Hand-over after the customer visit: patch panel builder, structured cabling

The customer fits out offices and needs a network socket that ends one four-pair Cat5e cable and clips from behind into a keystone opening. Their installers wire hundreds a week and lose time to punch-down tools. They want to finish a joint with cutters and bare hands, using no more than 100 N from each side of the hand. A wiring mistake must be correctable; a pocket screwdriver is acceptable for that.

Volume is 1,000,000 a year. Factory cost should stay under 1.00 US dollar.

What it must fit:
- Panel cut-out 14.7 × 19.3 mm in 1.5 to 2.0 mm sheet. Cover frames expect a face of 14.5 × 16 mm.
- Ports are 19 mm apart. We have 28 mm of height and 40 mm behind the panel.
- Plugs to IEC 60603-7, eight contacts at 1.02 mm pitch.
- Solid copper, 22 to 26 AWG (0.64 to 0.40 mm), insulation 0.8 to 1.2 mm, cable up to 6.0 mm, secured with the installers' own 2.5 mm ties.

What it must stand:
- 50 N pull on a latched plug, and 50 N on the cable.
- 1.5 A per contact, for powered devices.
- Mated near-end crosstalk loss of at least 43 dB at 100 MHz.
- Dry rooms, −10 to +60 °C, flame class V-0.

A finger at the front of the panel must release the socket with less than 30 N, without disturbing its neighbours. Mass is limited to 12 g, because full panels are shipped ready loaded.

The maker is a connector factory. Its tools take at most four side actions, and its assembly line has no screwdriving, gluing or welding stations.

---

**Eight wires against one hand**

The hardest demand is joining eight wires by hand. Forks that cut the insulation and grip the copper need no stripping of single wires. I reckon on about 25 N a wire for 24 AWG and 46 N for 22 AWG, so 200 N and 370 N for all eight. These are estimates to be tested. Pressing a cap straight on with the thumbs is out: 370 N against an allowance of 100 N.

I need a lever. A single one could use the full 40 mm behind the panel. With the finger 35 mm behind its axle and the cap's centre 7.4 mm beside it, it needs 370 × 7.4 / 35 = 78 N. That passes, but only with the finger at the very end, where the cable has to be tied. Two wings, hinged at the body's front corners and squeezed together, each carry 185 N. Their ledges press the cap at most 7.15 mm from the axles, so a finger 17 mm behind the axle needs 185 × 7.15 / 17 = 78 N. Half the length does the same work, and the side loads cancel.

The axles stand at x ±7.4 and 14.4 mm behind the face. Over the last 30 degrees a ledge's inner end moves forward by 7.15 sin 30° − 9.2 (1 − cos 30°) = 2.3 mm. That carries a wire from the V mouth of its fork to its seat. The reaction pulls the axles back against the housing while the forks push the board forward onto it, so the force closes inside the jack.

**From plug order to pair order**

The plug's contacts are 1.02 mm apart and split one pair around another. The installer wants each pair side by side. I could stamp each path in one piece, but that means up to eight different shapes, with crossings. A small board does the crossing in copper, and I need only three dies: two spring contacts and one fork. The cost aim settles it. The board also has room for finger capacitors that cancel the crosstalk a plug brings in.

The board is FR4, 14.2 × 17.0 × 1.6 mm, and stands across the body. The forks sit in two rows of four, 13 mm apart at 3.2 mm pitch: 4, 5, 3, 6 above and 1, 2, 7, 8 below.

The spring contacts cannot enter the board in one row. Holes of 0.7 mm at 1.02 mm pitch leave 0.32 mm between them, too little for two solder lands and a gap. Two rows, 3.7 mm apart, give 2.04 mm pitch in each. They also let the strip widen from 0.45 mm under the plug to 1.6 mm at the root, which evens out the bending stress. Both shapes share the same 16 degree ramp and crest. The strip is 0.35 mm phosphor bronze, bent at 1.1 mm inside radius, with nickel all over, tin on the tail for soldering, and gold only on ramp and crest, for cost. I estimate 1.0 to 1.5 N per contact.

A carrier of glass-filled PBT holds the contacts' roots against the board. It sits next to the solder joints, so I prefer PBT to polycarbonate, which softens sooner.

**The fork and the cap**

The fork is 0.4 mm phosphor bronze, tinned. Its slot is 0.33 mm, narrower than the thinnest copper at 0.40 mm, and is 0.83 of the strip's thickness, so it can still be punched. Its shoulders stand on the board and take the push; an eye 1.1 mm wide presses into a 1.05 mm plated hole.

The cap has a cable hole of 8.0 mm and wire notches 1.3 mm wide and 1.5 mm deep. I keep the notches shallow because play and flexing plastic may leave the cap up to 0.6 mm short. A 1.0 mm wire then still lies 0.8 mm past the slot's throat.

**Holding without screws**

The plastic pieces are moulded. Zinc wings would be stiffer, but zinc is about 5.5 times as dense as polycarbonate. Turning a single gram of this 9 g jack into zinc at equal volume gives 13.5 g, over the limit. So housing, block, cap and wings are PC V-0.

The terminal block shuts the board into the housing with two barbs that hook 0.55 mm deep. Their arms are rooted up in the posts that guide the cap, which makes them 6.6 mm long. The strain is 1.5 × 1.2 × 0.55 / 6.6² = 2.3 %. Rooted at the block's rear face they would be 3.8 mm long and see 6.9 %, too much for this plastic.

Each wing turns on a 2.4 mm axle in a bearing whose lips are 1.8 mm apart. Flats let it in only at 150 degrees open. With 185 N from the cap and 78 N across it from the finger, each end of the axle carries 100 N on 4.2 mm², or 24 MPa in shear.

The wings lock on each other. Two arms on the saddle wing hook 0.7 mm behind keepers on the catch wing. They are 11.8 mm long to the hook and 1.2 mm thick, so snapping costs 1.5 × 1.2 × 0.7 / 11.8² = 0.9 % strain. A 2 mm screwdriver in the gap of each 2.5 mm groove presses a hook free and, twisted, parts the wings there. The saddle behind the wing leaves 5.6 mm for the tie before its lip.

**In the panel**

The face is 14.5 × 16.0 mm. That leaves the nose's floor 1.0 mm thick under the contact carrier; with a floor of 1.1 mm the face would be 0.1 mm higher than cover frames expect.

A fixed lug, 1.7 mm high, hooks over the upper edge; a springy latch closes under the lower one. Lug and latch are 2.1 mm ahead of the stops, for 2.0 mm sheet. The latch is 8.4 mm wide, 1.3 mm thick and 9.6 mm long to its 0.9 mm hook. The cut-out's lower edge already lifts it by almost 0.2 mm, so the hook has to rise 1.1 mm in all to come free: 3 × 2300 × 1.54 × 1.1 / 9.6³ = 13 N, at 2.3 % strain.

**What the tools ask**

The housing is cored from front and rear, with four slides: above, below, and one each side for the nose's parallel sides and the barbs' windows. Each wing needs two; block, cap and carrier need none. Most faces along the pull have 0.5 degrees of draft, and edges where mould halves shut on each other lean 3 degrees. Contacts and forks come from progressive dies, boards from panels.

**Putting it together**

The carrier goes on the board and the contacts are pushed through until their shoulders stop. Their tails are soldered in one pass over the bare back, then the forks are pressed in. This insert slides into the housing and the block snaps in behind it. After a continuity test the cap goes on, and the wings snap in at 150 degrees and are shut.

**Check against the brief**

- Squeeze of 100 N: to be tested. The lever sum gives 78 N per wing for 22 AWG and 42 N for 24 AWG, before friction. Fingers placed nearer the axles need more.
- Cutters and bare hands: missed on a new jack, which arrives shut, with a lock that opens only with a screwdriver. Before release the lock needs hooks that fingers can press free, within the 28 mm of height. Still to be worked out is a button on each hook that comes up through the saddle wing's frame and clears the catch wing's keepers as the wings part.
- Correction with a pocket screwdriver: provided for, to be tested.
- Cost of 1.00 dollar: not costed. Pieces, tool wear and assembly have to be priced at 1,000,000 a year before release. Three dies, selective gold, tools without slides for three pieces and one solder pass serve it.
- Face: met, 14.5 × 16.0 mm. Sheet of 1.5 to 2.0 mm: met, 2.1 mm gap.
- Room: met with the wings shut, 17.2 of 19 mm wide, 25.2 of 28 mm high, 32.7 of 40 mm behind the panel. Between neighbours the wings cannot open, so the jack is wired outside the panel.
- Plug fit: cavity 11.9 × 6.8 mm at the plug's stop; contact force to be tested.
- Wires and cable: the sizes fit; the joints over the whole copper range are to be tested.
- Plug pull of 50 N: met by calculation. Two shoulders of 1.12 × 0.9 mm carry 25 MPa, and polycarbonate yields at about 50 MPa at +60 °C.
- Cable pull of 50 N: to be tested. It tries to open the wing, with 50 × 7.4 / 16 = 23 N on the two hooks.
- 1.5 A: to be tested. At about 5 milliohms a contact makes 1.5² × 0.005 = 11 mW.
- Crosstalk of 43 dB: to be tested. I estimate 45 dB, a thin margin, and the first boards may need their capacitors trimmed.
- V-0: specified for every plastic, but not shown for thin walls. The grades' flame listings must reach down to the 0.4 mm of the ribs in the housing's comb. Dry rooms, −10 to +60 °C: the materials suit them; the wire joints and snaps are to be tested over that range.
- Release under 30 N: met by calculation, 13 N. The neighbours' latches lie 19 − 8.4 = 10.6 mm to the side, clear of the finger. A closed wall frame needs a blade from behind.
- Mass: met, 9 g of 12 g.
- Four side actions, and no screws, glue or welds: met.

One change is not yet in the model: it still has the lock that opens only with a screwdriver.

I accept some weak spots. A fork that has held 22 AWG should not be reused for 26 AWG. A six-way telephone plug overbends contacts 1 and 8. The wings must be squeezed together, because the saddle wing's frame has to lap over the other wing.

design.py (build123d, millimetres) builds the pieces and their assembly, and ends with product, the parts list, where each made piece names the folder of its shop programs. Its other words: bodies: what moves as one, the first standing still; joins: how the copies of a body hold; joints: a tree, each at 0 in the pose drawn; after: joints that move first; holds_by: the pair that keeps a setting, or hand, or load; flexible: thin and springy; stops: copies that meet at the end of a range; followers: pushed along until they touch; order: each copy with the way it comes from, and how far; show: about six seconds of the product at work; stands: false if it is held, hung or bolted down; mounted: what a wall, door or bench holds; comes_out: pulls right out; pushed: stays until it is moved on; part_of: the larger machine; limbs: a latch, tab or flap that bends as part of its piece; yearly: how many are made in a year; spec: the ratings, loads, sizes and flows of such a product; turn: leaves its place by turning; tools: tool points with their payload.

FILE: design.py
"""Toolless Cat5e keystone jack. Every piece but the board and the IDC is drawn about the cable's axis (y), with the jack's face at y = 0."""
from math import cos, radians, sin, tan

from build123d import *


DRAFT, WALL, PLAY = 0.5, 1.2, 0.2
EDGE_R, BLEND = 0.4, 0.3
LEAD = 0.25  # lead-in of the slots that contacts and forks enter
SHUT = 3  # lean of the edges along which the halves of a mould shut on each other

# Nose: keystone face, for a cut-out of 14.7 x 19.3 in sheet of 1.5 to 2.0
NOSE_W, NOSE_H, NOSE_TOP = 14.5, 16.0, 9.4
NOSE_BOTTOM = NOSE_TOP - NOSE_H
PANEL_Y = (7.6, 9.7)  # the panel lies between lug and stops
LABEL_W, LABEL_Z, LABEL_D = 11.9, (-5.9, -1.6), 0.2
WELL_Z, WELL_END = 6.9, 13.2
HOOD_W, RIM, LUG_TOP = 8.5, 1.1, 1.1
LUG_W, LUG_H, LUG_FOOT, LUG_RIB = 7.7, 1.7, 0.4, 0.8
STOP_T, STOP_R, STOP_WEB_Z = 1.1, 1.2, 5.0
LATCH_W, LATCH_TIP, LATCH_Z, HOOK_H, HOOK_LAND = 8.4, 4.6, -10.0, 0.9, 0.6
LATCH_T, LATCH_ROOT, SLIT = 1.3, 17.2, 1.0
LATCH_TIP_Z = (-8.7, -8.45)  # the turned-up tip meets the nose before the lug can leave the panel

# Plug cavity: RJ45 jack, IEC 60603-7
PLUG_W, PLUG_H, FLOOR_Z, PITCH = 11.9, 6.8, -1.0, 1.02
ROOF_Z = FLOOR_Z + PLUG_H
KEY_W, KEY_Z, NOTCH_W, NOTCH_Z, CATCH_Y = 6.3, 7.4, 4.06, 8.3, 2.4
PLUG_STOP_Y, PLUG_STOP_Z, PLUG_END = 8.6, 2.6, 10.8
PIN_X = {pin: (4.5 - pin) * PITCH for pin in range(1, 9)}
COMB_END, COMB_Z, COMB_T, COMB_SLOT = 4.0, (-2.9, -1.2), 0.6, 0.6
TOOTH_L, TOOTH_H, TOOTH_TIP = 0.9, 1.1, 0.22  # the rear wall has no teeth, as the contacts widen there
RIB_END = 2.6  # under each tooth a rib runs down to the floor
ROOM_W, ROOM_Y, ROOM_Z, ROOM_TOP = 10.0, 1.5, (-5.5, 1.1), 4.4
REBATE_W, REBATE_Z = 10.7, (-1.4, -0.4)  # the opening in the cavity's floor widens to this at the plug's end

# Rear box of the housing, and the wings' bearings
BODY_W, BOX_H, BOX_Y = 17.2, 20.4, (15.2, 20.2)
SIDE_X, INNER_X, INNER_Z = BODY_W / 2, BODY_W / 2 - WALL, BOX_H / 2 - WALL
FLANGE_Y, FLANGE_X, FLANGE_R, GAP_H = 11.9, 4.5, 1.8, 7.0
AXLE_X, AXLE_Y, AXLE_D = 7.4, 14.4, 2.4
BEARING_R = (AXLE_D + PLAY) / 2
MOUTH, FIT_ANGLE = 1.8, 150  # the axle passes the bearing's lips only with the wing this far open
SNAP_FLATS, SNAP_Z, AXLE_FLATS = 2.05, 8.8, 1.7  # across its ends, which spring the lips 0.25 apart, and across the rest
WINDOW_Y, UNDERCUT = (15.6, 17.0), 15  # where the terminal block's barbs catch; a pull draws them further in
TAIL_ROOM_W, TAIL_ROOM_Y, TAIL_ROOM_TOP, SILL_Z = 11.4, 15.7, 7.8, -8.8

# Board
BOARD_W, BOARD_H, BOARD_T, BOARD_Y, BOARD_R = 14.2, 17.0, 1.6, 16.7, 0.6
NOTCH_DEPTH, CONTACT_HOLE, IDC_HOLE, TAIL_OUT = 1.9, 0.7, 1.05, 0.8
BOARD_BACK = BOARD_Y + BOARD_T

# Spring contacts and their carrier; blades 5.89 to 6.15 high press the crests down 0.35 to 0.6, with 1.0 to 1.5 N each
STRIP_T, CONTACT_W, TOE_W, BEND_R = 0.35, 0.45, 0.25, 1.1
TAPER_Y, ROOT_W = (8.8, 13.6), 1.6  # behind the plug the strip widens, which evens out the stress
KNEE, RISE, RAMP_L = (3.7, -0.7), 16, 2.8  # IEC 60603-7: the ramp stands under 24 degrees when mated
HIGH, LOW = (3.0, 13.6, -0.8, 30), (-0.7, 13.9, -3.8, 45)  # height of the tail, y of the upright leg, height of the run, fall behind the crest
SHIN, TOE_Y, PRELOAD = 80, (1.7, 2.3), 3  # the toe presses up under the comb, bent 3 degrees further than it sits
CONTACT_AT = {pin: (x, (HIGH if pin % 2 else LOW)[0]) for pin, x in PIN_X.items()}
CARRIER_FLOOR, CARRIER_Y, CARRIER_TOP = -4.4, 15.2, 4.1
GRIP, TANG, TANG_BACK, SHOULDER_W = 0.04, 0.07, 0.6, 1.0  # a slot squeezes the strip and tangs bite into it; the shoulder stops on the board

# Insulation displacement contacts for 22 to 26 AWG, each pair side by side, and their terminal block
BLOCK_BACK, IDC_ROW, IDC_PITCH, IDC_RAIL = 20.6, 6.5, 3.2, 2.8
IDC_T, IDC_W, IDC_L, IDC_BASE, IDC_TIP_W, IDC_R = 0.4, 2.6, 5.8, 1.3, 1.8, 0.1
IDC_SLOT, IDC_MOUTH, IDC_MOUTH_L = 0.33, 1.3, 1.1  # the wire seats 1.9 to 2.8 from the slot's root
EYE_W, EYE_NECK, EYE_LAND = 1.1, 1.0, 0.5  # press-fit tail, 0.12 over its hole across the corners
IDC_AT = {pin: ((1.5 - k) * IDC_PITCH, z) for z, row in ((IDC_ROW, (4, 5, 3, 6)), (-IDC_ROW, (1, 2, 7, 8))) for k, pin in enumerate(row)}
ARM_H = {1: 4.6, -1: 3.6}  # the sides differ, so that the block fits the board, and the cap the block, one way only
POST_X, POST_T, POST_LEG, POST_END, POST_LEAD = 7.3, 1.2, 1.05, 26.2, 0.7
BARB, BARB_L, BARB_Y, ARM_ROOT, ARM_SLIT = 0.65, 1.0, 16.8, 23.4, 1.25  # arms and slits taper, and have their sizes at the board's back
GATE_GAP = 0.7  # between the block's top edge and the housing, for the gate's vestige
POST_H = {s: height + 2 * (ARM_SLIT + POST_LEG) for s, height in ARM_H.items()}

# Wire cap, for cable to 6.0 and wires of 0.8 to 1.2
CAP_W, CAP_H, CAP_SHOULDER, CAP_BACK, CAP_CORNER = 14.2, 20.2, 23.6, 25.6, 2.0
CAP_BOSS_H, CAP_ROOM, CAP_PLAY = 16.4, (9.6, 10.0), 0.15
CABLE_HOLE = 8.0  # wide, so that the cable runs straight to the saddle
WIRE_W, WIRE_DEPTH, POCKET, STROKE = 1.3, 1.5, (2.7, 1.0), 2.6  # shallow notches put the wires well into the slots before the cap seats
NIP_W, NIP_L, NIP_Z = 0.75, 0.9, (7.6, 8.2)  # two ribs in each notch close in a V, where any of the wires wedges

# Wings
WING_H, WING_END, CORNER_R, SEAM = 25.2, 35.6, 0.7, 0.5
EAR_Y, EAR_X, EAR_R, PLATE_Y = 13.1, 4.6, 2.0, 18.2
WINDOW_END, STEP_Y, BACK_Y, FRAME_X = 20.5, 27.7, 33.9, 8.2
FRAME_T = 1.15
PLATE_Z, FRAME_Z = BOX_H / 2 + PLAY, WING_H / 2 - FRAME_T
GROOVE_Y, GROOVE_END, GROOVE_Z = (30.6, 33.1), 6.4, 11.8
SLOT_Y, SLOT_Z = (31.2, 32.0), (6.3, 10.4)
TONGUE_H, TONGUE_X, CABLE_R = 12.2, 1.5, 5.0
SADDLE_H, SADDLE_END, SADDLE_T, LIP_H = 7.2, 42.4, 1.2, 0.7
LEDGE_Z, LEDGE_Y = 8.6, (CAP_SHOULDER, 25.2)
BRACE_T, BRACE_X, BRACE_Z, LAP_LEAD = 1.1, 4.4, 5.0, 0.3  # ribs inside the catch wing, and the lead-in of its laps

# Lock: two hooked arms of the saddle wing catch 0.7 deep behind keepers on the catch wing.
# A 2 mm screwdriver in the gap in each groove presses that arm in; twisted, it parts the wings there, and the hook stays free.
CATCH_ARM_Y, CATCH_ARM_Z, CATCH_TIP = (28.0, 33.1), (7.9, 9.1), 7.0  # the arms taper from the side wall to their tips
CATCH_X, CATCH_TOP, CATCH_PLAY = 4.4, 10.05, 0.3
KEEPER_T, KEEPER_END, KEEPER_Z = 1.5, 32.0, 9.35
PRY_GAP = 1.2
OPEN, FOLDED, CAP_OUT = 90, 170, 12
LATCH_BEND, CATCH_BEND = 8, 6  # degrees that free the panel latch and the catches

AXIS_Z = WING_H / 2
CUT = Mode.SUBTRACT


def both(size):
    return -size / 2, size / 2


def lean(length, angle=DRAFT):
    """What the draft takes from a face over this length."""
    return length * tan(radians(angle))


def lead_in(y, z, gap, width):
    """A V groove across a front face, which leads a row of strips into slots of this gap."""
    with BuildSketch(Plane.YZ) as groove:
        with Locations((y, z)):
            Polygon((0, gap / 2 + LEAD), (0, -gap / 2 - LEAD), (LEAD, -gap / 2), (LEAD, gap / 2), align=None)
    return extrude(groove.sketch, width / 2, both=True, mode=CUT)


LATCH_WAY = both(KEY_W + 2 * lean(BOARD_Y - CATCH_Y)), (CATCH_Y, BOARD_Y), (ROOF_Z - BLEND, NOTCH_Z + lean(BOARD_Y - CATCH_Y))
REBATE = both(REBATE_W), (ROOM_Y, PLUG_END), REBATE_Z
BOX_ROOM = both(2 * INNER_X), (BOARD_Y, BOX_Y[1]), both(2 * INNER_Z)
TAIL_ROOM = both(TAIL_ROOM_W), (TAIL_ROOM_Y, BOARD_Y), (SILL_Z, TAIL_ROOM_TOP)
CHANNEL = (-SIDE_X, INNER_X), (0, BACK_Y + lean(BODY_W)), both(2 * (PLATE_Z + lean(BODY_W - WALL)))
CATCH_WINDOW = (-CATCH_X, SIDE_X), CATCH_ARM_Y, (CATCH_ARM_Z[1], GROOVE_Z - FRAME_T)
CABLE_WAY = (-SIDE_X, 0), (GROOVE_Y[1], SADDLE_END), both(2 * (CABLE_R + lean(SIDE_X, SHUT)))
TONGUE_WAY = (-SIDE_X, PLAY - TONGUE_X), (GROOVE_Y[1], SADDLE_END), both(TONGUE_H + 2 * (PLAY + lean(WALL, SHUT)))
FRAME_RELIEF = (-SIDE_X, -SEAM / 2), (STEP_Y, BACK_Y + lean(BODY_W)), both(2 * (FRAME_Z + lean(SIDE_X)))


def arm_slit(s, t):
    """Bounds of a slit beside an arm of the terminal block, at its wide end."""
    front = BARB_Y - BARB_L
    edge, flare = ARM_H[s] / 2, lean(BOARD_BACK - front, SHUT)
    inner = POST_X - POST_T - SLIT - lean(BLOCK_BACK - front, SHUT)
    return (s * inner, s * BODY_W), (front, ARM_ROOT), (t * (edge - flare), t * (edge + ARM_SLIT + flare))


def pad(xs, ys, zs, mode=Mode.ADD, narrows=None, r=0, shuts=""):
    """A rectangle extruded between these bounds; with narrows ("-X", "+Y", ...) it is drafted that way from its full size.
    The sides named in shuts ("-Z", "-X+X", ...) lean as a shut-off does."""
    spans = [sorted(s) for s in (xs, ys, zs)]
    way = narrows or "+Z"
    k, sign = "XYZ".index(way[1]), int(way[0] + "1")
    centre, size = [sum(s) / 2 for s in spans], [b - a for a, b in spans]
    centre[k] -= sign * size[k] / 2
    axes = [(1, 0, 0), (0, 1, 0), (0, 0, 1)]
    with BuildSketch(Plane(centre, axes[k - 2], Vector(axes[k]) * sign)) as outline:
        RectangleRounded(size[k - 2], size[k - 1], r) if r else Rectangle(size[k - 2], size[k - 1])
    if not shuts:
        return extrude(outline.sketch, size[k], taper=DRAFT if narrows else 0, mode=mode)
    centre[k] += sign * size[k]
    for i in (k - 2, k - 1):
        low, high = (lean(size[k], SHUT if side + "XYZ"[i] in shuts else DRAFT) for side in "-+")
        centre[i], size[i] = centre[i] + (low - high) / 2, size[i] - low - high
    with BuildSketch(Plane(centre, axes[k - 2], Vector(axes[k]) * sign)) as tip:
        Rectangle(size[k - 2], size[k - 1])
    return loft([outline.sketch, tip.sketch], ruled=True, mode=mode)


def near(shapes, *points):
    """The edge or corner nearest to each point."""
    return [shapes.sort_by_distance(p)[0] for p in points]


def mirrored(half):
    """A closed outline from its right half."""
    return half + [(-x, y) for x, y in reversed(half)]


def make_housing():
    top = BOX_H / 2 - lean(BOX_Y[1] - BOX_Y[0])
    with BuildPart() as housing:
        # rear box, with an opening over the latch
        pad(both(BODY_W), BOX_Y, both(BOX_H), narrows="-Y", r=EDGE_R)
        pad(both(LATCH_W + 2 * SLIT), (BOX_Y[0], BOARD_Y), (SILL_Z, 0), CUT)
        # nose, of one section throughout: its top is drafted to the front, its underside to the rear; and its label field
        with BuildSketch(Plane.XZ):
            with Locations((0, NOSE_TOP - NOSE_H / 2)):
                RectangleRounded(NOSE_W, NOSE_H, EDGE_R)
        extrude(amount=BOARD_Y - PLAY, dir=(0, 1, lean(1)))
        fillet(housing.faces().sort_by(Axis.Y)[0].edges(), BLEND)
        pad(both(LABEL_W), (0, LABEL_D), LABEL_Z, CUT)
        # panel stops
        with BuildSketch(Plane.YZ.offset(PLUG_W / 2)) as stops:
            for s, edge in ((1, NOSE_TOP), (-1, NOSE_BOTTOM)):
                corners = [(PANEL_Y[1], s * (GAP_H / 2 + lean(BOX_Y[0] - PANEL_Y[1]))), (BOX_Y[0], s * GAP_H / 2), (BOX_Y[0], edge), (PANEL_Y[1], edge)]
                Polygon(*corners[::s], align=None)
                fillet(near(stops.vertices(), corners[0]), STOP_R)
        mirror(extrude(amount=SIDE_X - PLUG_W / 2), Plane.YZ)
        # wells beside the hood, and a notch behind each upper stop
        for s in (1, -1):
            pad((s * HOOD_W / 2, s * (NOSE_W / 2 - RIM)), (RIM, WELL_END), (WELL_Z, top), CUT, "-Z")
            pad((s * HOOD_W / 2, s * BODY_W), (PANEL_Y[1] + STOP_T, WELL_END), (STOP_WEB_Z, top), CUT, "-Z")
        fillet(near(housing.edges(), *[(x, PANEL_Y[0], NOSE_TOP) for x in both(HOOD_W)]), BLEND)
        # flanges round the axles; the lower ones leave room for the latch
        for inner, z0, z1 in ((FLANGE_X, STOP_WEB_Z, top), (LATCH_W / 2 + SLIT, -top, -STOP_WEB_Z)):
            with BuildSketch(Plane.XY.offset(z0)) as flange:
                Polygon((inner, FLANGE_Y), (SIDE_X, FLANGE_Y), (SIDE_X, BOX_Y[0]), (inner, BOX_Y[0]), align=None)
                fillet(near(flange.vertices(), (inner, FLANGE_Y)), FLANGE_R)
                fillet(near(flange.vertices(), (SIDE_X, FLANGE_Y)), EDGE_R)
                mirror(about=Plane.YZ)
            extrude(amount=z1 - z0)
        # blend on the box's brow, between the flanges
        with BuildSketch(Plane.YZ):
            with Locations((BOX_Y[0] + EDGE_R, top + lean(EDGE_R) - EDGE_R)):
                Rectangle(EDGE_R, RIM, align=(Align.MAX, Align.MIN))
                Circle(EDGE_R, mode=CUT)
        extrude(amount=FLANGE_X, both=True, mode=CUT)
        # stops and flanges take the box's draft
        pad(both(BODY_W), (-RIM, BOX_Y[1]), both(WING_H), Mode.INTERSECT, "-Y")
        # bearings with their lips, and the windows that the terminal block's barbs catch in
        with BuildSketch():
            with Locations((AXLE_X, AXLE_Y)):
                Circle(BEARING_R)
                Rectangle(AXLE_D, MOUTH, align=(Align.MIN, Align.CENTER))
            mirror(about=Plane.YZ)
        extrude(amount=BOX_H / 2, both=True, mode=CUT)
        for s in (1, -1):
            pad((s * (AXLE_X - BEARING_R - PLAY / 4), s * BODY_W), (AXLE_Y - BEARING_R, WINDOW_Y[1]), both(GAP_H), CUT, "-Y")
        pad(both(BODY_W), (WINDOW_Y[0], BOARD_Y), both(GAP_H), CUT, "-Y")
        with BuildSketch():
            with Locations((INNER_X, WINDOW_Y[1])):
                Polygon((0, 0), (WALL, 0), (WALL, WALL * tan(radians(UNDERCUT))), align=None)
            mirror(about=Plane.YZ)
        extrude(amount=GAP_H / 2, both=True, mode=CUT)
        # fixed lug, with a sloping rib at each end
        pad(both(LUG_W), (PANEL_Y[0] - LUG_TOP, PANEL_Y[0]), (NOSE_TOP - BLEND, NOSE_TOP + LUG_H))
        with BuildSketch(Plane.YZ.offset(LUG_W / 2)):
            with Locations((PANEL_Y[0] - LUG_TOP, NOSE_TOP)):
                Polygon((0, -BLEND), (0, LUG_H), (-LUG_FOOT, -BLEND), align=None)
        mirror(extrude(amount=-LUG_RIB), Plane.YZ)
        fillet(near(housing.edges(), (0, PANEL_Y[0], NOSE_TOP + LUG_H)), BLEND / 2)
        # plug cavity, true to size at the plug's stops; those stops, the stepped slot for its latch, and a broken edge round the mouth
        mouth = lean(PLUG_STOP_Y)
        pad(both(PLUG_W + 2 * mouth), (0, PLUG_END), (FLOOR_Z - mouth, ROOF_Z + mouth), CUT, "+Y")
        for s in (1, -1):
            pad((s * KEY_W / 2, s * PLUG_W / 2), (PLUG_STOP_Y, PLUG_END), (PLUG_STOP_Z, ROOF_Z))
        pad(both(KEY_W), (0, PLUG_END), (FLOOR_Z, KEY_Z), CUT)
        pad(both(NOTCH_W), (0, CATCH_Y), (KEY_Z, NOTCH_Z), CUT)
        pad(*LATCH_WAY, CUT, "-Y", shuts="-Z")
        chamfer(housing.faces().sort_by(Axis.Y)[0].inner_wires().sort_by(Axis.Z)[-1].edges(), BLEND / 2)
        # rooms for the carrier, the forks' press-fit tails, the board and the terminal block
        pad(both(ROOM_W), (ROOM_Y, BOARD_Y), ROOM_Z, CUT, "-Y", BLEND)
        pad(both(ROOM_W), (PLUG_END + RIM, BOARD_Y), (COMB_Z[0], ROOM_TOP), CUT, "-Y", BLEND)
        pad(LATCH_WAY[0], (PLUG_END + RIM, BOARD_Y), (0, KEY_Z), CUT, "-Y")
        pad(*TAIL_ROOM, CUT)
        pad(*BOX_ROOM, CUT, "-Y", EDGE_R)
        # a rebate leans the edges of the cavity's floor, and runs out to the rear
        pad(*REBATE, CUT, "-Y", shuts="-X+X+Z")
        grown = lean(BOARD_Y - PLUG_END)
        pad(both(REBATE_W + 2 * grown), (PLUG_END, BOARD_Y), (REBATE_Z[0] - grown, REBATE_Z[1] + grown), CUT, "-Y")
        # comb: the contacts' toes slide under its ramp, and stay between its pointed ribs all the way down
        root, tooth = COMB_END - TOOTH_L, (PITCH - COMB_SLOT) / 2
        with BuildSketch(Plane.YZ):
            Polygon((ROOM_Y, COMB_Z[0]), (TOE_Y[1], COMB_Z[0]), (root, COMB_Z[1] - COMB_T), (root, COMB_Z[1]), (ROOM_Y, COMB_Z[1]), align=None)
        extrude(amount=ROOM_W / 2, both=True)
        for end, bottom in ((RIB_END, ROOM_Z[0]), (COMB_END, COMB_Z[1] - TOOTH_H)):
            with BuildSketch(Plane.XY.offset(bottom)):
                with GridLocations(PITCH, 0, len(PIN_X) + 1, 1):
                    Polygon(*mirrored([(tooth, ROOM_Y), (tooth, end - LEAD), (TOOTH_TIP / 2, end)]), align=None)
            extrude(amount=COMB_Z[1] - bottom)
        # panel latch, freed by two slits
        with BuildSketch(Plane.YZ):
            Polygon((BOX_Y[0], -top), (BOX_Y[0], SILL_Z), (PANEL_Y[0], LATCH_Z + LATCH_T), (LATCH_TIP, LATCH_TIP_Z[1]), (LATCH_TIP, LATCH_TIP_Z[0]),
                    (PANEL_Y[0] - HOOK_LAND, LATCH_Z - HOOK_H), (PANEL_Y[0], LATCH_Z - HOOK_H), (PANEL_Y[0], LATCH_Z), align=None)
        extrude(amount=LATCH_W / 2, both=True)
        for s in (1, -1):
            pad((s * LATCH_W / 2, s * (LATCH_W / 2 + SLIT)), (FLANGE_Y, LATCH_ROOT), (-BOX_H, SILL_Z), CUT, r=EDGE_R)
    return housing.part


def contact_line(row, leg, run, fall):
    """The corners of the strip's middle line, from tail to tip. Both kinds share the ramp and the crest that the plug meets."""
    ramp = RAMP_L + (BEND_R + STRIP_T / 2) * tan(radians(RISE + fall) / 2)
    y, z = KNEE[0] + ramp * cos(radians(RISE)), KNEE[1] + ramp * sin(radians(RISE))
    toe = COMB_Z[0] - STRIP_T / 2
    heel = KNEE[0] - (KNEE[1] - toe) / tan(radians(SHIN))
    return [(BOARD_BACK + TAIL_OUT, row), (leg, row), (leg, run), (y + (z - run) / tan(radians(fall)), run), (y, z), KNEE, (heel, toe), (TOE_Y[0], toe)]


def contact_edge():
    """One edge of the strip seen from above, from tail to tip: shoulder, tang, taper, pointed toe."""
    narrow, wide, tang = CONTACT_W / 2, ROOT_W / 2, CARRIER_Y + TANG_BACK
    return [(narrow, BOARD_BACK + TAIL_OUT), (narrow, BOARD_Y), (SHOULDER_W / 2, BOARD_Y), (wide + TANG, tang), (wide, tang),
            (wide, TAPER_Y[1]), (narrow, TAPER_Y[0]), (narrow, TOE_Y[0] + LEAD), (TOE_W / 2, TOE_Y[0])]


def make_contact(kind):
    with BuildPart() as contact:
        with BuildSketch(Plane.YZ):
            with BuildLine():
                FilletPolyline(*contact_line(*kind), radius=BEND_R + STRIP_T / 2)
            trace(line_width=STRIP_T)
        extrude(amount=ROOT_W, both=True)
        with BuildSketch():
            Polygon(*mirrored(contact_edge()), align=None)
        extrude(amount=NOSE_H, both=True, mode=Mode.INTERSECT)
    return contact.part


def make_high_contact():
    return make_contact(HIGH)


def make_low_contact():
    return make_contact(LOW)

def make_carrier():
    width, bottom = ROOM_W - PLAY, ROOM_Z[0]
    with BuildPart() as carrier:
        # tray that lies on the housing's floor, and the wall that grips the contacts' roots
        pad(both(width), (COMB_END + 2 * PLAY, BOARD_Y), (bottom, CARRIER_FLOOR), narrows="-Y", r=BLEND)
        pad(both(width), (CARRIER_Y, BOARD_Y), (bottom, CARRIER_TOP), narrows="-Y", r=BLEND)
        with BuildSketch(Plane.XZ.offset(-CARRIER_Y)):
            with Locations(*CONTACT_AT.values()):
                Rectangle(ROOT_W, STRIP_T - GRIP)
        extrude(amount=CARRIER_Y - BOARD_Y, mode=CUT)
        for row in (HIGH[0], LOW[0]):
            lead_in(CARRIER_Y, row, STRIP_T - GRIP, width)
    return carrier.part


def make_board():
    with BuildPart() as board:
        with BuildSketch() as outline:
            Rectangle(BOARD_W, BOARD_H)
            for s, height in ARM_H.items():
                with Locations((s * BOARD_W / 2, 0)):
                    Rectangle(2 * NOTCH_DEPTH, height + 2 * PLAY, mode=CUT)
            fillet(outline.vertices(), BOARD_R)
            with Locations(*CONTACT_AT.values()):
                Circle(CONTACT_HOLE / 2, mode=CUT)
            with Locations(*IDC_AT.values()):
                Circle(IDC_HOLE / 2, mode=CUT)
        extrude(amount=BOARD_T)
    return board.part


def idc_outline():
    """From the tail's point past the eye and round one prong into the slot, then its mirror image; the shoulders stand on the board, at y = 0."""
    return mirrored([(IDC_T / 2, -BOARD_T - TAIL_OUT), (EYE_NECK / 2, -BOARD_T), (EYE_W / 2, (-BOARD_T - EYE_LAND) / 2), (EYE_W / 2, (EYE_LAND - BOARD_T) / 2),
                     (EYE_NECK / 2, 0), (IDC_W / 2, 0), (IDC_W / 2, IDC_BASE), (IDC_TIP_W / 2, IDC_L),
                     (IDC_MOUTH / 2, IDC_L), (IDC_SLOT / 2, IDC_L - IDC_MOUTH_L), (IDC_SLOT / 2, IDC_BASE)])


def make_idc():
    with BuildPart() as idc:
        with BuildSketch() as fork:
            Polygon(*idc_outline(), align=None)
            fillet(near(fork.vertices(), *[(x, IDC_BASE) for x in both(IDC_SLOT)]), 1.5 * IDC_R)
            fillet([v for v in fork.vertices() if abs(v.X) > IDC_SLOT / 2 + IDC_R or v.Y < 0], IDC_R)
            with Locations((0, -BOARD_T / 2)):
                SlotOverall(BOARD_T, IDC_SLOT, rotation=90, mode=CUT)
        extrude(amount=IDC_T / 2, both=True)
    return idc.part


def make_terminal_block():
    inner, front, barb_front = POST_X - POST_T, BLOCK_BACK - WALL, BARB_Y - BARB_L
    catch = BARB_Y - BARB * tan(radians(UNDERCUT))
    with BuildPart() as block:
        # plate, and two rails that stand on the board
        pad(both(2 * POST_X), (front, BLOCK_BACK), (PLAY - INNER_Z, INNER_Z - GATE_GAP))
        with BuildSketch(Plane.XZ.offset(-front)):
            with GridLocations(0, 2 * IDC_ROW, 1, 2):
                Rectangle(2 * POST_X, IDC_RAIL)
        extrude(amount=front - BOARD_BACK)
        # slots that steady the forks and leave their prongs free to spread
        with BuildSketch(Plane.XZ.offset(-BLOCK_BACK)):
            with Locations(*IDC_AT.values()):
                Rectangle(IDC_W + PLAY, IDC_T + PLAY)
        extrude(amount=BLOCK_BACK - BOARD_BACK, mode=CUT)
        for s in (1, -1):
            lead_in(BOARD_BACK, s * IDC_ROW, IDC_T + PLAY, 3 * IDC_PITCH + IDC_W + PLAY)
        for s, height in ARM_H.items():
            # chamfered post that guides the cap; two tapered slits free a barbed arm that hangs from its end
            pad((s * (inner - SLIT), s * POST_X), (front, BLOCK_BACK), both(height + ARM_SLIT), CUT)
            pad((s * inner, s * POST_X), (front, POST_END), both(POST_H[s]), narrows="+Y")
            chamfer(near(block.edges(), (s * inner, POST_END, 0), *[(s * (inner + POST_T / 2), POST_END, z) for z in both(POST_H[s])]), POST_LEAD)
            with BuildSketch():
                arm = [(inner, front), (inner, barb_front), (POST_X, barb_front), (POST_X + BARB, BARB_Y - BLEND), (POST_X + BARB, BARB_Y), (POST_X, catch), (POST_X, front)]
                Polygon(*[(s * x, y) for x, y in arm[::s]], align=None)
            extrude(amount=(height + ARM_SLIT) / 2, both=True)
            for t in (1, -1):
                pad(*arm_slit(s, t), CUT, "+Y", shuts="-X+X-Z+Z")
    return block.part


def make_wire_cap():
    with BuildPart() as cap:
        # plate whose shoulders the wings press, and boss with the cable's hole
        with BuildSketch() as plan:
            with Locations((0, (BLOCK_BACK + CAP_SHOULDER) / 2)):
                Rectangle(CAP_W, CAP_SHOULDER - BLOCK_BACK)
            fillet(plan.vertices().group_by(Axis.Y)[-1], CAP_CORNER)
        extrude(amount=CAP_H / 2, both=True)
        pad(both(CAP_W), (BLOCK_BACK, CAP_BACK), both(CAP_BOSS_H), narrows="+Y")
        with BuildSketch(Plane.XZ.offset(-CAP_BACK)):
            Circle(CABLE_HOLE / 2)
        extrude(amount=CAP_BACK - BLOCK_BACK, taper=DRAFT, mode=CUT)
        fillet(near(cap.edges(), (CABLE_HOLE / 2, CAP_BACK, 0)), EDGE_R)
        # room where the pairs fan out, and ways for the posts
        pad(both(CAP_ROOM[0]), (BLOCK_BACK, CAP_BACK - WALL), both(CAP_ROOM[1]), CUT, "+Y", r=EDGE_R)
        for s in (1, -1):
            pad((s * (POST_X - POST_T - CAP_PLAY - lean(CAP_BACK - BLOCK_BACK)), s * SIDE_X), (BLOCK_BACK, CAP_BACK), both(POST_H[s] + 2 * CAP_PLAY), CUT, "-Y")
        # wire notches with their ribs, crossed by pockets for the forks
        with BuildSketch(Plane.XZ.offset(-BLOCK_BACK)):
            with GridLocations(IDC_PITCH, 0, 4, 1):
                Rectangle(WIRE_W, CAP_H)
            Rectangle(CAP_W, CAP_ROOM[1] - 2 * RIM, mode=CUT)
        extrude(amount=-WIRE_DEPTH, mode=CUT)
        with BuildSketch(Plane.XY.offset(NIP_Z[0])):
            with Locations((0, BLOCK_BACK)), GridLocations(IDC_PITCH, 0, 4, 1):
                Polygon((WIRE_W / 2, 0), (WIRE_W / 2, WIRE_DEPTH), (NIP_W / 2, WIRE_DEPTH), (NIP_W / 2, NIP_L), align=None)
            mirror(about=Plane.YZ)
        mirror(extrude(amount=NIP_Z[1] - NIP_Z[0]), Plane.XY)
        with BuildSketch(Plane.XZ.offset(-BLOCK_BACK)):
            with Locations(*IDC_AT.values()):
                Rectangle(*POCKET)
        extrude(amount=BLOCK_BACK - (BOARD_BACK + IDC_L + PLAY), taper=DRAFT, mode=CUT)
    return cap.part


def wing_shell(rear):
    """What both wings share, on the +x side. rear: the corners of the plan behind the ear."""
    with BuildPart() as shell:
        with BuildSketch() as plan:
            Polygon((SEAM / 2, PLATE_Y), (EAR_X, PLATE_Y), (EAR_X, EAR_Y), (SIDE_X, EAR_Y), *rear, align=None)
            fillet([v for v in plan.vertices() if abs(v.Y - STEP_Y) > SEAM and abs(v.X - EAR_X) > SEAM], CORNER_R)
            fillet(near(plan.vertices(), (EAR_X, EAR_Y)), EAR_R)
        extrude(amount=WING_H / 2, both=True)
        fillet([e for e in shell.edges().filter_by(Plane.XY) if abs(e.center().Y - STEP_Y) > SEAM], EDGE_R)
        # channel, and the window that the housing's cheek fills
        pad(*CHANNEL, CUT, "+X", EDGE_R)
        pad((INNER_X, SIDE_X), (0, WINDOW_END), both(2 * PLATE_Z), CUT, "+X", BLEND)
        # axle with two flats, which stand proud at its ends
        for flats, ends in ((AXLE_FLATS, (0, SNAP_Z)), (SNAP_FLATS, (SNAP_Z, FRAME_Z))):
            with BuildSketch(Plane.XY.offset(ends[0])):
                with Locations((AXLE_X, AXLE_Y)):
                    Circle(AXLE_D / 2)
                    Rectangle(2 * AXLE_D, flats, rotation=FIT_ANGLE, mode=Mode.INTERSECT)
            mirror(extrude(amount=ends[1] - ends[0]), Plane.XY)
        for s in (1, -1):
            pad((SEAM / 2, INNER_X), LEDGE_Y, (s * LEDGE_Z, s * FRAME_Z), narrows="-X")
    return shell.part


def make_saddle_wing():
    """Drawn on the +x side, and turned over onto the left."""
    shell = wing_shell([(SIDE_X, WING_END), (-FRAME_X, WING_END + lean(BODY_W)), (-FRAME_X, STEP_Y + PLAY), (SEAM / 2, STEP_Y + PLAY)])
    with BuildPart() as wing:
        add(shell)
        # the frame is thinned to pass over the other wing; its grooves break through over the catches
        pad(*FRAME_RELIEF, CUT, "+X")
        for s in (1, -1):
            pad((-GROOVE_END, SIDE_X), GROOVE_Y, (s * GROOVE_Z, s * WING_H), CUT)
            pad((-GROOVE_END, -SEAM / 2), GROOVE_Y, (s * PLATE_Z, s * WING_H), CUT)
            # catch: an arm with a ramped hook; a window in the side wall forms the hook's face
            pad((-CATCH_TIP, SIDE_X), CATCH_ARM_Y, (s * CATCH_ARM_Z[0], s * (CATCH_TOP + lean(SIDE_X + CATCH_X))), narrows="-X", shuts="-Y+Y")
            pad(*CATCH_WINDOW[:2], [s * z for z in CATCH_WINDOW[2]], CUT, "-X", shuts="-Y+Y")
            with BuildSketch(Plane.XZ.offset(-CATCH_ARM_Y[1])):
                ramp = [(-CATCH_X - HOOK_LAND, CATCH_TOP), (-CATCH_TIP, CATCH_TOP), (-CATCH_TIP, CATCH_ARM_Z[1])]
                Polygon(*[(x, s * z) for x, z in ramp[::s]], align=None)
            extrude(amount=CATCH_ARM_Y[1] - CATCH_ARM_Y[0], mode=CUT)
        # saddle for the cable tie, with a lip
        for radius, y0 in ((CABLE_R + SADDLE_T, WING_END - RIM), (CABLE_R + SADDLE_T + LIP_H, SADDLE_END - SADDLE_T)):
            with BuildSketch(Plane.XZ.offset(-SADDLE_END)):
                Circle(radius)
                Rectangle(SIDE_X, SADDLE_H + radius - CABLE_R - SADDLE_T, align=(Align.MIN, Align.CENTER), mode=Mode.INTERSECT)
            extrude(amount=SADDLE_END - y0)
        # cable hole, open toward the other wing's tongue; the seams beside the tongue lean
        with BuildSketch(Plane.XZ.offset(-SADDLE_END)):
            Circle(CABLE_R)
        extrude(amount=SADDLE_END - GROOVE_Y[1], mode=CUT)
        for way in (CABLE_WAY, TONGUE_WAY):
            pad(*way, CUT, "+X", shuts="-Z+Z")
    return wing.part


def make_catch_wing():
    shell = wing_shell([(SIDE_X, STEP_Y), (SEAM / 2, STEP_Y)])
    face = CATCH_X - CATCH_PLAY
    with BuildPart() as wing:
        add(shell)
        # side wall under the other wing's frame, and the tongue that closes the cable hole
        pad((INNER_X, SIDE_X), (STEP_Y, BACK_Y - SEAM), both(2 * (FRAME_Z - PLAY)))
        pad((INNER_X, SIDE_X), (BACK_Y - SEAM, WING_END), both(TONGUE_H))
        pad((TONGUE_X, INNER_X), (BACK_Y, WING_END), both(TONGUE_H), narrows="-X", shuts="-Z+Z")
        fillet(near(wing.edges().filter_by(Axis.Z), (SIDE_X, WING_END, 0)), EDGE_R)
        with BuildSketch(Plane.XZ.offset(-WING_END)):
            Circle(CABLE_R)
        extrude(amount=WING_END - BACK_Y, mode=CUT)
        # a rib from plate to plate and two from there to the tongue carry the thumb's push, so that the laps don't splay
        pad((BRACE_X, INNER_X), (STEP_Y - BRACE_T, STEP_Y), both(2 * FRAME_Z), narrows="-X")
        for z in both(2 * BRACE_Z):
            pad((BRACE_X, INNER_X), (STEP_Y - PLAY, BACK_Y + PLAY), (z - BRACE_T / 2, z + BRACE_T / 2), narrows="-X")
        corners = (BRACE_X + WALL, STEP_Y), (INNER_X, GROOVE_Y[0]), (BRACE_X + WALL, BACK_Y)
        flanks = [(x, y, z + t) for x, y in corners for z in both(2 * BRACE_Z) for t in both(BRACE_T)]
        fillet(near(wing.edges(), *flanks, *[(INNER_X, y, 0) for y in (STEP_Y - BRACE_T, STEP_Y, BACK_Y)]), BLEND)
        for s in (1, -1):
            pad((INNER_X, SIDE_X), SLOT_Y, (s * SLOT_Z[0], s * SLOT_Z[1]), CUT)
            # lap under the other wing's frame: its end stops the wings on each other, and a keeper hangs from it
            pad((SEAM / 2, INNER_X), (STEP_Y - WALL, STEP_Y), (s * KEEPER_Z, s * FRAME_Z), narrows="-X")
            pad((SEAM / 2, face), (STEP_Y - PLAY, KEEPER_END), (s * (CATCH_TOP + PLAY / 2), s * (FRAME_Z - PLAY)))
            pad((face - KEEPER_T, face), (STEP_Y - PLAY, KEEPER_END), (s * KEEPER_Z, s * PLATE_Z))
            pad((0, SEAM / 2 + PRY_GAP), GROOVE_Y, (s * KEEPER_Z, s * FRAME_Z), CUT)
            chamfer(near(wing.edges(), (SEAM / 2, (STEP_Y + GROOVE_Y[0]) / 2, s * (FRAME_Z - PLAY))), LAP_LEAD)
    return wing.part


if __name__ == "__main__":
    up = Location((0, 0, AXIS_Z))
    high, low, idc = make_high_contact(), make_low_contact(), make_idc()
    assembly = Compound(children=[
        up * make_housing(),  # Housing-1
        up * make_carrier(),  # Contact carrier-1
        *[Location((PIN_X[pin], 0, AXIS_Z)) * high for pin in (1, 3, 5, 7)],  # High contact
        *[Location((PIN_X[pin], 0, AXIS_Z)) * low for pin in (2, 4, 6, 8)],  # Low contact
        Location((0, BOARD_BACK, AXIS_Z), (90, 0, 0)) * make_board(),  # Board-1
        up * make_terminal_block(),  # Terminal block-1
        *[Location((x, BOARD_BACK, AXIS_Z + z)) * idc for _, (x, z) in sorted(IDC_AT.items())],  # IDC
        up * make_wire_cap(),  # Wire cap-1
        Location((0, 0, AXIS_Z), (0, 180, 0)) * make_saddle_wing(),  # Saddle wing-1
        up * make_catch_wing(),  # Catch wing-1
    ])

CONTACTS = [f"{kind} contact-{n}" for kind in ("Low", "High") for n in range(1, 5)]
IDCS = [f"IDC-{pin}" for pin in PIN_X]
LEFT, RIGHT = ({"at": [s * AXLE_X, AXLE_Y, AXIS_Z], "axis": [0, 0, -s]} for s in (-1, 1))
PRESSED = dict.fromkeys(("top catch", "bottom catch"), CATCH_BEND)

product = {
    "name": "Toolless Cat5e keystone jack",
    "yearly": 1000000,
    "pieces": {
        "Housing": {"folder": "housing", "material": "PC V0", "finish": "white plastic"},
        "Contact carrier": {"folder": "carrier", "material": "PBT-GF30 V0", "finish": "grey plastic"},
        "High contact": {"folder": "high_contact", "material": "phosphor bronze", "finish": "gold", "flexible": True},
        "Low contact": {"folder": "low_contact", "material": "phosphor bronze", "finish": "gold", "flexible": True},
        "Board": {"folder": "board", "material": "FR4", "finish": "green plastic"},
        "Terminal block": {"folder": "terminal_block", "material": "PC V0", "finish": "white plastic"},
        "IDC": {"folder": "idc", "material": "phosphor bronze", "finish": "tin"},
        "Wire cap": {"folder": "wire_cap", "material": "PC V0", "finish": "white plastic"},
        "Saddle wing": {"folder": "saddle_wing", "material": "PC V0", "finish": "black plastic"},
        "Catch wing": {"folder": "catch_wing", "material": "PC V0", "finish": "black plastic"},
    },
    "bodies": {"jack": ["Housing-1"], "left": ["Saddle wing-1"], "right": ["Catch wing-1"], "cap": ["Wire cap-1"]},
    "joins": [["Terminal block-1", "Housing-1", "snap"],
              *[[copy, "Board-1", "solder"] for copy in CONTACTS],
              *[[copy, "Contact carrier-1", "press"] for copy in CONTACTS],
              *[[copy, "Board-1", "press"] for copy in IDCS]],
    "joints": [
        {"name": "saddle wing", "type": "hinge", "on": "jack", "moves": "left", **LEFT, "range": [0, FOLDED], "after": PRESSED, "holds_by": ["top catch", "Catch wing-1"]},
        # the catch wing may swing whenever the saddle wing is open as far or further
        {"name": "catch wing", "type": "hinge", "on": "jack", "moves": "right", **RIGHT, "range": [0, FOLDED], "after": {"saddle wing": OPEN}, "holds_by": ["Catch wing-1", "top catch"]},
        {"name": "cap", "type": "slide", "on": "jack", "moves": "cap", "at": [0, BLOCK_BACK, AXIS_Z], "axis": [0, 1, 0], "range": [0, CAP_OUT], "comes_out": True, "after": {"saddle wing": OPEN, "catch wing": OPEN}},
    ],
    "limbs": [
        {"name": "panel latch", "of": "Housing-1", "box": [[-LATCH_W / 2 - PLAY, 0, -WING_H / 2], [LATCH_W / 2 + PLAY, LATCH_ROOT, LATCH_TIP_Z[1] + PLAY]],
         "at": [0, LATCH_ROOT, AXIS_Z + WALL / 2 - BOX_H / 2], "axis": [-1, 0, 0], "range": [0, LATCH_BEND]},
        *[{"name": name, "of": "Saddle wing-1", "box": [[-CATCH_TIP - PLAY, CATCH_ARM_Y[0] - PLAY, min(0, -s * (PLATE_Z - PLAY))], [INNER_X, CATCH_ARM_Y[1] + PLAY, max(0, -s * (PLATE_Z - PLAY))]],
           "at": [-INNER_X, sum(CATCH_ARM_Y) / 2, AXIS_Z + s * sum(CATCH_ARM_Z) / 2], "axis": [0, s, 0], "range": [0, CATCH_BEND]} for name, s in zip(PRESSED, (1, -1))],
    ],
    "followers": [{"joint": "cap", "between": ["Wire cap-1", "Saddle wing-1", "Catch wing-1"], "pushed": True}],
    "stops": [{"joint": "cap", "at": 0, "between": ["Wire cap-1", "Terminal block-1"]},
              {"joint": "saddle wing", "at": 0, "between": ["Saddle wing-1", "Catch wing-1"]},
              {"joint": "catch wing", "at": 0, "between": ["Catch wing-1", "Wire cap-1"]},
              {"joint": "saddle wing", "at": FOLDED, "between": ["Saddle wing-1", "Housing-1"]},
              {"joint": "catch wing", "at": FOLDED, "between": ["Catch wing-1", "Housing-1"]}],
    "order": [
        {"put": ["Housing-1"]},
        # the contacts are soldered in one pass over the board's bare back; then the forks are pressed in
        {"group": "insert", "steps": [
            {"put": ["Board-1"]},
            {"put": ["Contact carrier-1"], "from": [0, -1, 0], "travel": 5},
            *[{"put": [copy], "from": [0, -1, 0], "travel": 18} for copy in CONTACTS],
            {"put": IDCS, "from": [0, 1, 0], "travel": 5}]},
        {"put": ["@insert"], "from": [0, 1, 0], "travel": 20},
        {"put": ["Terminal block-1"], "from": [0, 1, 0], "travel": 10},
        {"put": ["Wire cap-1"], "from": [0, 1, 0], "travel": 8},
        {"put": ["Catch wing-1"], "turn": {**RIGHT, "angle": FIT_ANGLE}, "from": [1, 0, 0], "travel": 8},
        {"put": ["Saddle wing-1"], "turn": {**LEFT, "angle": FIT_ANGLE}, "from": [-1, 0, 0], "travel": 8},
    ],
    "show": [{"move": PRESSED, "seconds": 0.3}, {"move": {"saddle wing": OPEN}, "seconds": 0.8}, {"move": {"catch wing": OPEN}, "seconds": 0.7},
             {"move": {"cap": CAP_OUT}, "seconds": 0.7}, {"move": {"cap": STROKE}, "seconds": 0.7}, {"move": {"catch wing": 0, "saddle wing": 0}, "seconds": 1.8},
             {"move": dict.fromkeys(PRESSED, 0), "seconds": 0.2}, {"move": {"panel latch": LATCH_BEND}, "seconds": 0.4}, {"move": {"panel latch": 0}, "seconds": 0.4}],
    "stands": False, "mounted": ["Housing-1"], "part_of": "patch panel",
    "spec": {"mates": [["Housing-1", "keystone jack"], ["Housing-1", "RJ45 jack"]],
             "swap": {"pull": [0, 1, 0], "grip": "Saddle wing-1", "release": "panel latch", "tools": False},
             "amps": {"High contact-1": 1.5, "Low contact-1": 1.5, "IDC-1": 1.5}, "volts": 57, "grams": 9,
             "loads": [{"on": "Housing-1", "newtons": 50, "way": [0, -1, 0], "at": [KEY_W / 2, CATCH_Y, AXIS_Z + NOTCH_Z]},  # pull on a latched plug
                       {"on": "Wire cap-1", "newtons": 200, "way": [0, -1, 0], "at": [0, CAP_BACK, AXIS_Z + IDC_ROW]},  # eight wires into their forks
                       {"on": "Saddle wing-1", "newtons": 50, "way": [0, 1, 0], "at": [-CABLE_R, SADDLE_END - SADDLE_T, AXIS_Z]},  # pull on the tied cable
                       *[{"on": wing, "newtons": 100, "way": [-s, 0, 0], "at": [s * SIDE_X, STEP_Y, AXIS_Z]} for wing, s in (("Saddle wing-1", -1), ("Catch wing-1", 1))]]},  # a hand's squeeze
}
